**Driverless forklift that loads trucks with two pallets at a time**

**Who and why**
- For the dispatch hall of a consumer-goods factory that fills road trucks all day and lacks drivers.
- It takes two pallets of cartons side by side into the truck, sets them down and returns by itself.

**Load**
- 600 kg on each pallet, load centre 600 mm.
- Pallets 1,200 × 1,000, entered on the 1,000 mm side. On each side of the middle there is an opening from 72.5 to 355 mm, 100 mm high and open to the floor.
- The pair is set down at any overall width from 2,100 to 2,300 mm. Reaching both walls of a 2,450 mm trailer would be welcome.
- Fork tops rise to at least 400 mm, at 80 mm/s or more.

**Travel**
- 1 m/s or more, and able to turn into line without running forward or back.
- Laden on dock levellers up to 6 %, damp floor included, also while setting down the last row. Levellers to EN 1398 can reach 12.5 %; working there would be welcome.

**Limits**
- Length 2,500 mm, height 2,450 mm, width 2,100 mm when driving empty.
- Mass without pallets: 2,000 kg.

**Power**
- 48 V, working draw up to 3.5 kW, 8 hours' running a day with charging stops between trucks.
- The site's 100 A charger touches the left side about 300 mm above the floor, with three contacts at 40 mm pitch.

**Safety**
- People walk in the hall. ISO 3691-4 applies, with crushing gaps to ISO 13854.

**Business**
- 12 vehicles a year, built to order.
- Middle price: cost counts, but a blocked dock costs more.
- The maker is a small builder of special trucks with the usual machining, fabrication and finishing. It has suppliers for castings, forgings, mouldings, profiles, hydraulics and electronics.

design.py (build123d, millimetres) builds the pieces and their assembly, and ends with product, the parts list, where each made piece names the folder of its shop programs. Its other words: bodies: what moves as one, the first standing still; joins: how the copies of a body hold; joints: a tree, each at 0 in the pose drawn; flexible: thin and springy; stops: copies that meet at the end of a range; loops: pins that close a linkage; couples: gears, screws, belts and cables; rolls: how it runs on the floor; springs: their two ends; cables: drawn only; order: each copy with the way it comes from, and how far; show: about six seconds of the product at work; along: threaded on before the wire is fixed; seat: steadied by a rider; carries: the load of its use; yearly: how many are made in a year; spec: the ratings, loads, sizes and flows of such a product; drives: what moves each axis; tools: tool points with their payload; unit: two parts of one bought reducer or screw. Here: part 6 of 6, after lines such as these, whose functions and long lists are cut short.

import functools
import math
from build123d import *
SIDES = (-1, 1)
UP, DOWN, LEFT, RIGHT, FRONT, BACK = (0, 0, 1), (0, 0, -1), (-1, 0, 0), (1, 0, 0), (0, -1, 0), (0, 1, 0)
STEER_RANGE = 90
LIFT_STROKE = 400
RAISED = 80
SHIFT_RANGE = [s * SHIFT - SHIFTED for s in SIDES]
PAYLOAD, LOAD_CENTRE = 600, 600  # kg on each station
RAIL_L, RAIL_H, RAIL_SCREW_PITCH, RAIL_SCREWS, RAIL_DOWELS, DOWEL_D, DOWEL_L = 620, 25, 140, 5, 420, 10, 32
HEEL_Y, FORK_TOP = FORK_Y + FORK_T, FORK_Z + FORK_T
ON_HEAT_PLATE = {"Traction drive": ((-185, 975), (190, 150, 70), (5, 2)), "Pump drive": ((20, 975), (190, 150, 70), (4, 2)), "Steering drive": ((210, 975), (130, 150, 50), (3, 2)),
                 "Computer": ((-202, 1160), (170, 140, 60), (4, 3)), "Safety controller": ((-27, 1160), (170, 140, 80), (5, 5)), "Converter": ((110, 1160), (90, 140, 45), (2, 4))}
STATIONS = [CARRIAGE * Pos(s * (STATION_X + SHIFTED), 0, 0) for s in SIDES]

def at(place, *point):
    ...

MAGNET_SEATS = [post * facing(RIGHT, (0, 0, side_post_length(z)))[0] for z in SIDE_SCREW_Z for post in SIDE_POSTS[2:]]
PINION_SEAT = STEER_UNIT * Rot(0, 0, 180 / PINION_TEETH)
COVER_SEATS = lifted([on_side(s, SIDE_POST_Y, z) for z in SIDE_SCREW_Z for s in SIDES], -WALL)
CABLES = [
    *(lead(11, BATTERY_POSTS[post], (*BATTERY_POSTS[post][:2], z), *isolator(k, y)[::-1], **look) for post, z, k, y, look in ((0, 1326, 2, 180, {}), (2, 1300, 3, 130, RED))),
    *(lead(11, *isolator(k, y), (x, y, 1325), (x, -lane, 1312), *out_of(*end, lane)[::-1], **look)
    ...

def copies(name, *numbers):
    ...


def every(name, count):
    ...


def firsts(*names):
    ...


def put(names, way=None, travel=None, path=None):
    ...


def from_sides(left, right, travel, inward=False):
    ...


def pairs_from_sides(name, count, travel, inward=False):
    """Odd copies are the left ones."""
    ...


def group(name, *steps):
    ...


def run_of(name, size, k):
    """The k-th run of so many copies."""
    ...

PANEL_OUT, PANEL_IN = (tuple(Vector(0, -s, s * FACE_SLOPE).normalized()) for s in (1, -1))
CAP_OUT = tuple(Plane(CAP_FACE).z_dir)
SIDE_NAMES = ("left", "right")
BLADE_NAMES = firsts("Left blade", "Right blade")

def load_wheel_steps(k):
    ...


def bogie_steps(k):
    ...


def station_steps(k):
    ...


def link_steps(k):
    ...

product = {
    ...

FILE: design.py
    "drives": [  # one pump feeds lift and shift; its relief valve sets the lift's peak, the port relief valves the shifts'; the lift's figures are those at the carriage
        {"joint": "traction", "by": firsts("Traction stator", "Traction rotor"), "rated": 300, "peak": 750, "speed": 545, "brake": True},
        {"joint": "steering", "by": firsts("Steering stator", "Steering rotor"), "rated": 300, "peak": 600, "speed": 45},
        {"joint": "lift", "by": firsts("Lift barrel", "Lift rod"), "rated": 18000, "peak": 22000, "speed": 100},
        *({"joint": f"{side} shift", "by": [f"Shift barrel-{k + 1}", f"Shift rod-{k + 1}"], "rated": 9000, "peak": 11000, "speed": 40} for k, side in enumerate(SIDE_NAMES)),
    ],
    "tools": [{"on": f"Station plate-{k + 1}", "at": list(at(p, 0, HEEL_Y + LOAD_CENTRE, FORK_TOP)), "payload_kg": PAYLOAD} for k, p in enumerate(STATIONS)],
    "carries": [{"on": [f"Fork-{k + 1}", BLADE_NAMES[k]], "newtons": 9.81 * PAYLOAD} for k in range(2)],
    "cables": CABLES,
    "order": [
        put("Bulkhead-1"), put("Upper beam-1", BACK, 100), put("Lower beam-1", DOWN, 250), put("Deck-1", FRONT, 100), put(every("Leg", 2), DOWN, 400), put("Rear beam-1", UP, 250),
        *pairs_from_sides("End plate", 2, 50), put(every("Tower side", 2), UP, 1300), put("Tower floor-1", UP, 1050), put("Shelf-1", UP, 850), put(every("Mast channel", 2), UP, 1300), put("Mast tie-1", UP, 120),
        put(every("Ram lug", 2), DOWN, 300), put(every("Wing deck", 2), UP, 50), put(every("Brace plate", 4), UP, 50), put(every("Brace skin", 2), UP, 550), put("Switch lug-1", RIGHT, 50),
        put(every("Skirt lug", 4), DOWN, 50), put(every("Link bracket", 2) + every("Console ledge", 2), FRONT, 100), put(every("Side post", 4) + every("Front post", 2), UP, 50), put("Name plate-1", FRONT, 20),
        put(every("Beam screw", 4), FRONT, 30), put(copies("Beam screw", 5, 6), UP, 30),

        *(load_wheel_steps(k) for k in range(4)), bogie_steps(0), bogie_steps(1), *(put(f"@{side} bogie", UP, 120) for side in SIDE_NAMES),
        *pairs_from_sides("Bogie pin", 2, 100), put(every("Roll pin", 2), UP, 80),
        *(put([f"Castor {part}-{n}" for part in ("plate", "fork", "wheel")], DOWN, 220) for n in (1, 2)), put(every("Castor screw", 8), DOWN, 60),
        put(copies("Scanner seat", 1, 4, 5), DOWN, 60), put(copies("Safety scanner", 1, 5, 6), DOWN, 60), put(every("Front scanner screw", 12), UP, 100),
        *(put(f"{name}-{k + 2}", path=[(0, 0, -drop), (s * 200, 0, 0)]) for k, s in enumerate(SIDES) for name, drop in (("Scanner seat", 80), ("Safety scanner", 34))), put(every("Side scanner screw", 8), UP, 80),
        group("rear scanner", put("Scanner bracket-1"), put("Safety scanner-4", DOWN, 60), put(every("Rear scanner screw", 4), UP, 30)), put("@rear scanner", DOWN, 150), put(every("Bracket screw", 4), BACK, 150),

        put(every("Edge trim", 4), FRONT, 30), put("Bulkhead grommet-1", FRONT, 30), put(every("Deck grommet", 2), UP, 40), *pairs_from_sides("Tower grommet", 2, 30, inward=True),
        put("Power pack-1", BACK, 500), put(every("Power pack screw", 2), FRONT, 50), *(put(every(name, 2), BACK, 200) for name in ("Hose clip", "Hose clip screw", "Hose clamp", "Hose clamp screw")),
        put("Safety switch-1", FRONT, 60), put("Switch nut-1", FRONT, 50),
        group("seat", put("Drive seat-1"), *pairs_from_sides("Seat cheek", 2, 30)),
        group("steering", put(firsts("Steering gearbox", "Steering output", "Steering stator", "Steering rotor")), put("Pinion key-1", Plane(PINION_SEAT).x_dir, 40), put("Pinion-1", DOWN, 50),
              put("Pinion washer-1", DOWN, 20), put("Pinion screw-1", DOWN, 30)),
        group("drive", put(firsts("Gear case", "Output shaft", "Layshaft", "Traction rotor", "Traction stator", "Traction brake", "Traction encoder")), put(firsts("Drive rim", "Drive tyre"), LEFT, 220),
              put(every("Wheel screw", 5), LEFT, 60), put(firsts("Toothed ring", "Inner ring"), UP, 460), put(every("Toothed ring screw", 8), UP, 60), put("@seat", UP, 520), put(every("Inner ring screw", 8), UP, 60),
              put("@steering", UP, 400), put(every("Steering screw", 4), UP, 50), put(firsts("Ring sensor", "Sensor pinion"), UP, 80), put(every("Ring sensor screw", 2), UP, 50)),
        put("@drive", UP, 1450), link_steps(0), link_steps(1), put("@link 1", UP, 1050), put("@link 2", UP, 900), put(every("Thrust washer", 8), UP, 220),
        *(put(copies(name, *numbers), way, 35) for name in ("Pivot washer", "Pivot nut") for numbers, way in (((1, 2, 5, 6), UP), ((3, 4, 7, 8), FRONT))), *pairs_from_sides("Pivot screw", 8, 85),
        put(every("Spring cup", 2), UP, 30), put(every("Spring", 2), UP, 200), put(every("Spring cap", 2), UP, 100), put(every("Spring arm", 2), UP, 700), put(every("Spring arm screw", 4), FRONT, 60),
        put(every("Jack nut", 2), FRONT, 50), put(every("Jack lock nut", 2), UP, 50), put(every("Jack screw", 2), UP, 150),

        put(every("Anchor lock nut", 2), UP, 30), put(every("Chain anchor", 2), UP, 90), put(every("Anchor nut", 2), DOWN, 50),
        group("lift cylinder", put(firsts("Lift barrel", "Lift rod")), put(every("Banjo", 2), FRONT, 30)), put("@lift cylinder", BACK, 300), put("Ram pin-1", LEFT, 100), put("Keeper screw-1", LEFT, 30),
        put("Ram collar-1", UP, 200), put(every("Collar screw", 2), UP, 40), *(step for name in ("Stop washer", "Stop screw") for step in pairs_from_sides(name, 2, 60, inward=True)),
        station_steps(0), station_steps(1),
        group("carriage", put("Carriage bar-1"), put(every("Roller plate", 2) + firsts("Chain lug", "Yoke"), FRONT, 50), put("Carriage tie-1", FRONT, 50), put(every("Pin boss", 2) + ["Chain tray-1"], BACK, 30), put(every("Clamp pad", 2), FRONT, 30),
              *pairs_from_sides("Mast roller", 4, 50), *pairs_from_sides("Roller washer", 4, 20, inward=True), *pairs_from_sides("Roller screw", 4, 40, inward=True),
              *pairs_from_sides("Side pad", 4, 50), *from_sides(copies("Side pad screw", 1, 2, 5, 6), copies("Side pad screw", 3, 4, 7, 8), 80),
              *(put(run_of(name, count, k), way, 60) for name, count in (("Rail dowel", 4), ("Rail", 2), ("Rail screw", 2 * RAIL_SCREWS)) for k, way in enumerate((UP, DOWN))),
              put(firsts("Shift valve", "Junction box"), FRONT, 80), put(every("Carriage case screw", 8), FRONT, 130),
              *(put(copies(name, 3, 4), way, 50) for name, way in (("Hose clamp", FRONT), ("Hose clamp screw", FRONT), ("Hose clip", UP), ("Hose clip screw", UP))),
              put(copies("Safety switch", 2, 3), FRONT, 70), put(copies("Switch nut", 2, 3), FRONT, 30),
              put(copies("Anchor lock nut", 3, 4), UP, 30), put(copies("Chain anchor", 3, 4), UP, 90), put(copies("Anchor nut", 3, 4), DOWN, 50),
              *from_sides("@left station", "@right station", 800), *(put([f"Shift barrel-{n}", f"Shift rod-{n}"], UP, 100) for n in (1, 2)),
              put(every("Shift pin", 2), FRONT, 90), put(copies("Shift pin", 3, 4), BACK, 90), put(every("Small circlip", 2), BACK, 30), put(copies("Small circlip", 3, 4), FRONT, 30),
              put(copies("Keeper screw", 2, 3), FRONT, 30), put(copies("Keeper screw", 4, 5), BACK, 30), put(every("End link", 4), UP, 30), put(every("End link screw", 8), UP, 30)),
        put("@carriage", UP, 1300), *(step for name in ("Stop washer", "Stop screw") for step in from_sides(f"{name}-3", f"{name}-4", 60, inward=True)), put("Sheave shaft-1", RIGHT, 145),
        *(step for n, way in ((1, LEFT), (2, RIGHT)) for step in (group(f"sheave {n}", put(f"Sheave-{n}"), put(f"Sheave bush-{n}", way, 50)), put(f"@sheave {n}", way, 120), put(f"Hose pulley-{n}", way, 60), put(f"Large circlip-{n}", way, 30))),
        put(every("Fork", 2), BACK, 60), put(every("Fork screw", 8), BACK, 80), *from_sides(*BLADE_NAMES, 60), *from_sides(*(run_of("Blade screw", 10, k) for k in range(2)), 80), put(every("Fork sensor", 4), BACK, 60),
        put("Height encoder-1", BACK, 200), put(every("Encoder screw", 4), BACK, 120), put("Wire end-1", path=[(0, 0, 900), (0, 200, 0)]), put("Battery-1", UP, 850), put(every("Battery screw", 4), UP, 40),
        put("Isolator-1", FRONT, 60), put(every("Isolator screw", 4), FRONT, 60),

        group("electrical plate", put("Heat plate-1"), put(firsts(*ON_HEAT_PLATE), FRONT, 30), put(every("Case screw", 24), FRONT, 100), put(every("Standoff", 4), FRONT, 20), put("Output board-1", FRONT, 20), put(every("Board screw", 4), FRONT, 20)),
        *(put(names, path=[(0, -100, 0), (0, 0, 750)]) for names in (firsts("Main fuse", "Sounder", "Radio", "Tilt sensor") + every("Contactor", 2), copies("Case screw", *range(25, 49)))),
        put("@electrical plate", FRONT, 500), put(every("Heat plate screw", 4), FRONT, 40),
        put(["Brush plate-1", *every("Brush pad", 3)], LEFT, 100), put(every("Brush plate screw", 2), UP, 30),

        group("skirt", put("Skirt-1"), *(put(f"Light {part}-{n}", (s, -1, 0), 30) for n, s in zip((1, 2), SIDES) for part in ("tape", "strip", "lens"))),
        put("@skirt", FRONT, 500), *from_sides(copies("Skirt screw", 1, 2, 5), copies("Skirt screw", 3, 4, 6), 30), put(copies("Skirt screw", 7, 8), FRONT, 30),
        group("front cover", put("Front cover-1"), put(every("Cover clip", 4), BACK, 50)), put("@front cover", FRONT, 250), *pairs_from_sides("Clip screw", 4, 30),
        group("console", put("Console-1"), put("Console seal-1", BACK, 30), put(firsts("Screen bezel", "Screen glass"), PANEL_OUT, 50), put(every("Screen screw", 4), PANEL_IN, 20), put("Stop legend-3", PANEL_OUT, 20),
              put(["Stop button-3", "Key switch-1", "Camera-1", *every("Push button", 2)], PANEL_OUT, 50), put("Camera washer-1", PANEL_IN, 40), put(["Camera nut-1", *every("Panel nut", 4)], PANEL_IN, 40),
              put(firsts("Beacon foot", "Beacon lens"), UP, 50), put("Pendant socket-1", UP, 50), put(copies("Panel nut", 5, 6), DOWN, 40)),
        put("@console", UP, 300), put(copies("Cover sleeve", 7, 8, 9, 10), UP, 20), put(every("Console screw", 4), UP, 30),
        *(put(copies("Cover magnet", k + 1, k + 3, k + 5), Plane(MAGNET_SEATS[k]).z_dir, 30) for k in range(2)),
        *(group(f"{side} cover", put(f"{side.capitalize()} cover-1"), put(copies("Keeper disc", k + 1, k + 3, k + 5), (-SIDES[k], 0, 0), 150)) for k, side in enumerate(SIDE_NAMES)),
        *from_sides("@left cover", "@right cover", 200), *(put(copies(name, k + 1, k + 3, k + 5), Plane(COVER_SEATS[k]).z_dir, 30) for name in ("Cover sleeve", "Cover screw") for k in range(2)),
        group("gantry", put("Crossbar bottom-1"), put(firsts("Crossbar web", "Crossbar back"), UP, 30), put("Crossbar nose-1", UP, 150), put("Crossbar top-1", UP, 30), *from_sides("Left post-1", "Right post-1", 30),
              put("Top bar-1", UP, 70), put("Lamp rail-1", UP, 30), put(every("Gusset", 4), DOWN, 40), put(every("Gantry foot", 2), BACK, 30),
              put("Grommet-1", path=[(-80, 0, 0), (0, 150, 0)]), put("Mapping scanner-1", path=[(0, 0, 20), (0, -200, 0)]), put(every("Mapping scanner screw", 4), DOWN, 170),
              put("Crossbar cover-1", BACK, 30), put(every("Crossbar screw", 6), BACK, 30),
              put(copies("Standoff", *range(5, 13)), FRONT, 20), put(every("Lamp board", 2), FRONT, 40), put(copies("Board screw", *range(5, 13)), FRONT, 20),
              *pairs_from_sides("Stop legend", 2, 20), *pairs_from_sides("Stop button", 2, 50)),
        put("@gantry", UP, 400), put(every("Gantry screw", 6), FRONT, 40),
        group("cap", put("Cap-1"), put(every("Lens tape", 2), CAP_OUT, 20), put(every("Cap lens", 2), CAP_OUT, 20)), put("@cap", UP, 100), put(every("Cap screw", 2), UP, 20), put("Pendant-1", LEFT, 30),
        group("lid", put("Lid-1"), put(every("Hood cheek", 2), UP, 20), put("Hood-1", UP, 150)), put("@lid", UP, 200), put(every("Lid screw", 6), UP, 30),
        put("Rear cover-1", BACK, 50), put(every("Rear cover screw", 4), BACK, 30),
    ],
    "show": [
        {"move": {"lift": -RAISED}, "seconds": 0.5},
        {"move": {"traction": -270}, "seconds": 1},
        {"move": {"lift": LIFT_STROKE - RAISED}, "seconds": 1.1},
        {"move": {"left shift": SHIFT_RANGE[1], "right shift": SHIFT_RANGE[1]}, "seconds": 0.6},
        {"move": {"lift": -RAISED, "left shift": SHIFT_RANGE[0], "right shift": SHIFT_RANGE[0]}, "seconds": 1.2},
        {"move": {"lift": 0, "left shift": 0, "right shift": 0, "traction": 0}, "seconds": 1},
        {"move": {"steering": STEER_RANGE}, "seconds": 0.7},
        {"move": {"steering": 0}, "seconds": 0.5},
    ],
    "spec": {"grams": 1650000, "volts": 48, "watts": 3500, "run_hours": 8,
             "work": [{"drive": "lift", "by": "fluid", "out": "lift", "travel": LIFT_STROKE, "newtons": 2 * 9.81 * PAYLOAD, "rated": 18000}],  # both pallets, on top of the carriage's own weight
             "loads": [{"joint": f"{side} shift", "newtons": 9000} for side in SIDE_NAMES]},
}
